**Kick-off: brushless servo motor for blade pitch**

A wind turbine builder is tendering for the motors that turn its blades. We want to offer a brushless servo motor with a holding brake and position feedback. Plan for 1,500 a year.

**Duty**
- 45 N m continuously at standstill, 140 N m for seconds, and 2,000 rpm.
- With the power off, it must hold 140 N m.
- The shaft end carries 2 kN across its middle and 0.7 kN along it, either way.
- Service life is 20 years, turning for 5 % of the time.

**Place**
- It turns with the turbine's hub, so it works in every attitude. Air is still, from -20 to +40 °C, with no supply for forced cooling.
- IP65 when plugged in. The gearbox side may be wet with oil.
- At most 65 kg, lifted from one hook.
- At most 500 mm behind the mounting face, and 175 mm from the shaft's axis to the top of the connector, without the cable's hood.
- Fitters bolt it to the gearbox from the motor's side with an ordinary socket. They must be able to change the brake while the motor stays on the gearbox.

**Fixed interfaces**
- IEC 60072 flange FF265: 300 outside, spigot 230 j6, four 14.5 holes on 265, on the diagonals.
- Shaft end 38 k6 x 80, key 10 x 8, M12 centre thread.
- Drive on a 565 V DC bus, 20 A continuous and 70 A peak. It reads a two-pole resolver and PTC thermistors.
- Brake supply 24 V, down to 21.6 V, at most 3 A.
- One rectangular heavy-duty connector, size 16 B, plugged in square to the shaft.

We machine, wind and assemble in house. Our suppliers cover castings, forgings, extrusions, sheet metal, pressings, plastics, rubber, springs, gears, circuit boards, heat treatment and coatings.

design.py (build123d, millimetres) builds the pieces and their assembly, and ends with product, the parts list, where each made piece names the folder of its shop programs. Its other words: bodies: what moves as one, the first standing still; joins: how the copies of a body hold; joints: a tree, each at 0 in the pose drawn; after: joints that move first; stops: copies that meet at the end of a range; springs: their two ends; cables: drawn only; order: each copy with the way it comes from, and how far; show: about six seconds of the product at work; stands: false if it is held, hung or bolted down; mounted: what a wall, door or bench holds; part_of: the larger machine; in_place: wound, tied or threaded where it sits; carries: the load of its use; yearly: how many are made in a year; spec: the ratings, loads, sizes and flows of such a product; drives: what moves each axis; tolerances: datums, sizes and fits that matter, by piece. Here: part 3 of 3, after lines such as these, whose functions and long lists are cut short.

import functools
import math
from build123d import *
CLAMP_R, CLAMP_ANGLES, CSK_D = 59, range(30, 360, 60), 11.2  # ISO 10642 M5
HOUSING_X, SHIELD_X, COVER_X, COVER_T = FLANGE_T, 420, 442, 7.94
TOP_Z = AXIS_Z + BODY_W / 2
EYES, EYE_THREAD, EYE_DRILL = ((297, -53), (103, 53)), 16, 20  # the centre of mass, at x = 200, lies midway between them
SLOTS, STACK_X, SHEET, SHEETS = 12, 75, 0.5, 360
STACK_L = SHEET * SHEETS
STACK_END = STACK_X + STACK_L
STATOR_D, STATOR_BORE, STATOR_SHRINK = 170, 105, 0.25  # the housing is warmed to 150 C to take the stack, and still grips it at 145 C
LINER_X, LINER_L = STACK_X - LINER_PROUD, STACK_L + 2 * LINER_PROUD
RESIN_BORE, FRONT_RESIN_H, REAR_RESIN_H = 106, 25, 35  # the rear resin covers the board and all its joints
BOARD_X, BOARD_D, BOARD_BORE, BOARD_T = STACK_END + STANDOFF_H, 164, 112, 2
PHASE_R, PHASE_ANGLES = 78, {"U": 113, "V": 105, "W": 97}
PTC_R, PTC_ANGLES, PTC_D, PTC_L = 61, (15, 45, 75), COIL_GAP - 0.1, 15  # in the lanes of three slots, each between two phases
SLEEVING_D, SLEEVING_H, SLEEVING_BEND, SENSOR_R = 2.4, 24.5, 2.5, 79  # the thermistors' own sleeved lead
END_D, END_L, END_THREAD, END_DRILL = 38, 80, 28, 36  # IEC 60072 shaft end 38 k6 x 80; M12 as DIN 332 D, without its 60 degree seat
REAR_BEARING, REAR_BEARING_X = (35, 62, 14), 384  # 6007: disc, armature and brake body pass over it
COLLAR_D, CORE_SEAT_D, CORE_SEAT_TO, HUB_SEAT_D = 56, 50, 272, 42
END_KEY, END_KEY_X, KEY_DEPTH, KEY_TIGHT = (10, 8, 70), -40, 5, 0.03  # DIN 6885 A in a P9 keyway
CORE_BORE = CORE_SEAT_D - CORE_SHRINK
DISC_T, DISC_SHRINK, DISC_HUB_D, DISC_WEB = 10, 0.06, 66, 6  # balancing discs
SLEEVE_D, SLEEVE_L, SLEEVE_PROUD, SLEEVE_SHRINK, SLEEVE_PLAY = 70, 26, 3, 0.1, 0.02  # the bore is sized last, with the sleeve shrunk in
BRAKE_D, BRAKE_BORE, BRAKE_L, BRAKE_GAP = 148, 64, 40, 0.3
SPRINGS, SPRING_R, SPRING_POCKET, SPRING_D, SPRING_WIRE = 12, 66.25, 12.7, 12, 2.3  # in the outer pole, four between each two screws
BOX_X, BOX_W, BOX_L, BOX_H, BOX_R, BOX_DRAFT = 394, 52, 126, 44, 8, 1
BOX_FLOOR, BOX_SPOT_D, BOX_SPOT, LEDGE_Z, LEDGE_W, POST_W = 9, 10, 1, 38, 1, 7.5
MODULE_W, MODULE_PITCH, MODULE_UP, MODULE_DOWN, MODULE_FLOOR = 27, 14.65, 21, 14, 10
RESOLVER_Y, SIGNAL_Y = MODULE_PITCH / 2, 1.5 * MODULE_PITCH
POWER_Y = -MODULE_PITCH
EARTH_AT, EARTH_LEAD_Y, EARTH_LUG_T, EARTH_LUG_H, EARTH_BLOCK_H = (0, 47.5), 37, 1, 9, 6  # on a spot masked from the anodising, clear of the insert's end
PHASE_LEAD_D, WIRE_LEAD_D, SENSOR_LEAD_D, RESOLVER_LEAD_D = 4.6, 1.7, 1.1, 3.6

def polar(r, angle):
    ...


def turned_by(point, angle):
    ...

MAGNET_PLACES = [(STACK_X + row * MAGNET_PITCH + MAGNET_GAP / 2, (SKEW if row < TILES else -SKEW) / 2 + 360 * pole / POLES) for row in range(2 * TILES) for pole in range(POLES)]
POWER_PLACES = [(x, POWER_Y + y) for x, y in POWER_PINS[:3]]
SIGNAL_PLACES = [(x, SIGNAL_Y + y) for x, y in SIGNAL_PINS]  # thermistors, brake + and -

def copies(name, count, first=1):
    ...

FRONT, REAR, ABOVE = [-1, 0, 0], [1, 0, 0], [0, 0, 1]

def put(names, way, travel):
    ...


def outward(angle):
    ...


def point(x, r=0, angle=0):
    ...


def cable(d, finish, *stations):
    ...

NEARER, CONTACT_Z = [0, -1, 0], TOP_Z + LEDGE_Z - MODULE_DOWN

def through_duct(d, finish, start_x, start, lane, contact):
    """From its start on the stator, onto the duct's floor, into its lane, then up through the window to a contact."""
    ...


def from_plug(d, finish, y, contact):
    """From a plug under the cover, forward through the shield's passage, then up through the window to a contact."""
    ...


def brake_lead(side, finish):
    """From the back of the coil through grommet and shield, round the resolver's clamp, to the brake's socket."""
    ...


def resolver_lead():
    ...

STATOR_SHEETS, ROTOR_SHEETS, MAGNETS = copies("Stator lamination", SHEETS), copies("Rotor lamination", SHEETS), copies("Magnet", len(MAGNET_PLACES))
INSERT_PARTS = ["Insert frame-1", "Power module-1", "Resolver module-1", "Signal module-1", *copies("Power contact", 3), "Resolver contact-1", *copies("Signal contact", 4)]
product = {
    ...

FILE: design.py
    # The drive with its fuses, the stop button and the contactors stand in the turbine's pitch cabinet; all leads end at the insert.
    # Motor: three phases from the drive's 565 V bus, 20 A at standstill and 70 A at peak for seconds, by the 70 A contacts and three 6 mm2 leads through the duct to the winding board.
    # Earth: from the insert's frame by a 6 mm2 lead to the earth screw in the housing; the frame's own screws earth the box.
    # Brake: 24 V, 2.5 A from the drive's brake output, by two 0.75 mm2 wires and the plug under the cover. A stop cuts the phases and this supply, and the springs close the brake.
    # Resolver: 7 V, 10 kHz, 50 mA from the drive's feedback input; excitation, sine and cosine run as three pairs in one screened lead, with a plug under the cover.
    # Thermistors: three in series, 2.5 V, 2 mA from the drive's temperature input, by two wires in their own lane of the duct; they touch no copper of the board.
    # The leads are cut as drawn, with no slack: their crimp contacts click into the insert from below, through the window, while the housing's rear is open.
    "cables": [
        *[through_duct(PHASE_LEAD_D, finish, BOARD_X + BOARD_T, polar(PHASE_R, a), POWER_Y + (k - 1) * MODULE_PITCH / 2, contact)
          for k, (a, finish, contact) in enumerate(zip(PHASE_ANGLES.values(), ("brown rubber", "black rubber", "grey rubber"), POWER_PLACES))],
        *[through_duct(SENSOR_LEAD_D, "white rubber", STACK_END + REAR_RESIN_H + 1, turned_by((SENSOR_R, side * 0.6), PTC_ANGLES[-1]), contact[1], contact)
          for side, contact in zip((1, -1), SIGNAL_PLACES[:2])],
        brake_lead(-1, "red rubber"), brake_lead(1, "blue rubber"),
        *[from_plug(WIRE_LEAD_D, finish, SIGNAL_Y + side * 0.9, contact) for side, finish, contact in zip((-1, 1), ("red rubber", "blue rubber"), SIGNAL_PLACES[2:])],
        resolver_lead(), from_plug(RESOLVER_LEAD_D, "green rubber", RESOLVER_Y, (0, RESOLVER_Y)),
        cable(PHASE_LEAD_D, "#7fae2a rubber", ((BOX_X, EARTH_LEAD_Y, TOP_Z + EARTH_LUG_H), ABOVE), ((BOX_X, EARTH_LEAD_Y, TOP_Z + LEDGE_Z - EARTH_BLOCK_H), ABOVE)),
    ],
    "order": [
        {"group": "stator", "steps": [
            {"put": STATOR_SHEETS[:1]}, *[put(sheet, REAR, 5) for sheet in STATOR_SHEETS[1:]],
            put(copies("Slot liner", SLOTS), REAR, LINER_L + 5),
            put(copies("Coil former", SLOTS), FRONT, 10), put(copies("Coil former", SLOTS, SLOTS + 1), REAR, 10),
            {"put": copies("Coil", SLOTS), "in_place": "wound"},
            put(copies("Slot wedge", SLOTS), FRONT, LINER_L + 35), put("Thermistor-1", REAR, 55),
            # On the bench the long tails are threaded one by one; the board drops onto the formers' tabs, is soldered with its three leads, and the stator is flash-tested.
            put("Winding board-1", REAR, 15),
            put("Stator key-1", outward(270), 10)]},
        {"group": "core", "steps": [{"put": ROTOR_SHEETS[:1]}, *[put(sheet, REAR, 5) for sheet in ROTOR_SHEETS[1:]]]},
        {"group": "flange", "steps": [{"put": ["Flange-1"]}, put("O-ring-1", REAR, 15)]},
        {"group": "rotor", "steps": [
            {"put": ["Shaft-1"]}, put("Balancing disc-1", REAR, 365), put("@core", REAR, 355), put("Balancing disc-2", REAR, 175), put("Core shim-1", REAR, 165), put("Core circlip-1", REAR, 165),
            *[put(name, outward(a), 20) for name, (_, a) in zip(MAGNETS, MAGNET_PLACES)],
            {"put": ["Rotor band-1"], "in_place": "wound"},
            put("Hub circlip-1", REAR, 140), put("Hub key-1", outward(0), 20), put("Brake hub-1", REAR, 140), put("Hub circlip-2", REAR, 105),
            put(["Rear bearing inner-1", "Rear bearing outer-1"], REAR, 45), put("Rear circlip-1", REAR, 30),
            put("Clamp plate-1", FRONT, 125), put(["Front bearing inner-1", "Front bearing outer-1"], FRONT, 120), put("Front circlip-1", FRONT, 100),
            put("@flange", FRONT, 120), put(copies("Clamp screw", len(CLAMP_ANGLES)), FRONT, 50)]},
        {"group": "disc", "steps": [{"put": ["Brake disc-1"]}, put("Lining-1", FRONT, 20), put("Lining-2", REAR, 10)]},
        {"group": "magnet", "steps": [{"put": ["Brake body-1"]}, put("Brake coil-1", FRONT, 35), put("Grommet-1", REAR, 15)]},  # the coil's wires go first, through the groove's floor
        {"group": "shield", "steps": [
            {"put": ["Rear shield-1"]}, put("Bearing sleeve-1", FRONT, 30), put("O-ring-2", FRONT, 50), put("@magnet", FRONT, 10),
            put(copies("Brake spring", SPRINGS), FRONT, 35), put("Armature-1", FRONT, 10), put(copies("Hollow screw", 3), FRONT, 30),
            # The brake is closed over a mandrel that centres its disc, and stays closed.
            put("@disc", FRONT, 15), put("Friction plate-1", FRONT, 15), put(copies("Brake screw", 3), FRONT, 85), put("Dust ring-1", FRONT, 50)]},
        {"group": "connector", "steps": [{"put": ["Connector box-1"]}, put(INSERT_PARTS, ABOVE, 35), put(copies("Insert screw", 4), ABOVE, 35), put("Hood seal-1", ABOVE, 25)]},
        {"put": ["Housing-1"]}, put("@stator", FRONT, 275), put("Dowel-1", FRONT, 10), put("Dowel-2", REAR, 10), put("Lead duct-1", REAR, 145),
        {"put": ["Front potting-1"], "in_place": "poured"}, {"put": ["Rear potting-1"], "in_place": "poured"},
        # The earth lug comes down on its lead with the box, and all five screws are driven past the insert's ends.
        put("Window grommet-1", ABOVE, 25), put("Box gasket-1", ABOVE, 10), put("Earth lug-1", ABOVE, 10), put("@connector", ABOVE, 15), put(copies("Box screw", 4), ABOVE, 70),
        put("Earth washer-1", ABOVE, 60), put("Earth screw-1", ABOVE, 70),
        # A guide rod in the tail's thread holds the rotor against the magnets' pull; the shield slides along it until the sleeve has the bearing.
        # The shaft is then turned until the hub finds the disc. For service the shield comes off the same way, and the bearing stays on the shaft.
        put("@rotor", FRONT, 415), put(copies("Flange screw", 4), FRONT, 50),
        put("@shield", REAR, 130), put(copies("Shield screw", 4), REAR, 45), put("Wave spring-1", REAR, 50),
        put("Resolver carrier-1", REAR, 45), put(copies("Carrier screw", 3), REAR, 50),
        put("Resolver spacer-1", REAR, 45), put(["Resolver stator-1", "Resolver rotor-1"], REAR, 40), put("Resolver washer-1", REAR, 20), put("Resolver screw-1", REAR, 35),
        put("Resolver clamp-1", REAR, 20), put(["Resolver socket-1", "Resolver plug-1"], REAR, 20), put(["Brake socket-1", "Brake plug-1"], REAR, 20),
        # With the brake lifted and the rotor locked by direct current from U to V, the resolver's stator is turned to zero, clamped and sealed with lacquer.
        put(copies("Cleat screw", 2), REAR, 30),
        put("O-ring-3", REAR, 10), put("Rear cover-1", REAR, 10), put(copies("Cover screw", 4), REAR, 25),
        put("Shaft seal-1", FRONT, 95), put("Output key-1", outward(0), 15), put(copies("Lifting eye", len(EYES)), ABOVE, 20),
        put("Badge-1", NEARER, 10), put(["Rating plate-1", "Warning label-1", "Notice label-1"], ABOVE, 10),
    ],
    "show": [
        {"move": {"brake": BRAKE_GAP}, "seconds": 0.5}, {"move": {"shaft": 180}, "seconds": 1}, {"move": {"shaft": 60}, "seconds": 0.8},
        {"move": {"shaft": 1080}, "seconds": 3.2}, {"move": {"brake": 0}, "seconds": 0.5},
    ],
    # The bands of the shrink fits and of the floating bearing's seat.
    "tolerances": {
        "Housing": {"features": [{"at": [(STATOR_D - STATOR_SHRINK) / 2, 0, STACK_X + STACK_L / 2 - HOUSING_X], "size": "JS7"}]},
        "Stator lamination": {"features": [{"at": [STATOR_D / 2, 0, SHEET / 2], "size": [-0.06, 0.06]}]},
        "Rotor lamination": {"features": [{"at": [0, CORE_BORE / 2, SHEET / 2], "size": [-0.04, 0.04]}]},
        "Balancing disc": {"features": [{"at": [(CORE_SEAT_D - DISC_SHRINK) / 2, 0, DISC_T / 2], "size": "JS7"}]},
        "Bearing sleeve": {"features": [{"at": [SLEEVE_D / 2, 0, SLEEVE_L / 2], "size": [0, 0.013]},
                                        {"at": [(REAR_BEARING[1] + SLEEVE_PLAY) / 2, 0, SLEEVE_L / 2], "size": "H6"}]},
    },
    "carries": [{"on": ["Shaft-1"], "newtons": 2000}],
    "stands": False, "mounted": ["Flange-1"], "part_of": "blade pitch drive",
    "spec": {
        "grams": 58000,
        "volts": 400, "ip": 65,  # with the cable's hood screwed on
        "work": [{"drive": "brake", "by": "motor", "out": "brake", "travel": BRAKE_GAP, "rated": 5300}],
        "mates": [["Flange-1", "PCD 265"], ["Shaft-1", "M12"]],
        "loads": [{"joint": "shaft", "newton_metres": 140}, {"on": "Shaft-1", "newtons": 2000, "way": [0, 0, -1], "at": point(END_KEY_X)},
                  {"on": "Shaft-1", "newtons": 700, "way": REAR, "at": point(-END_L)}],
    },
}
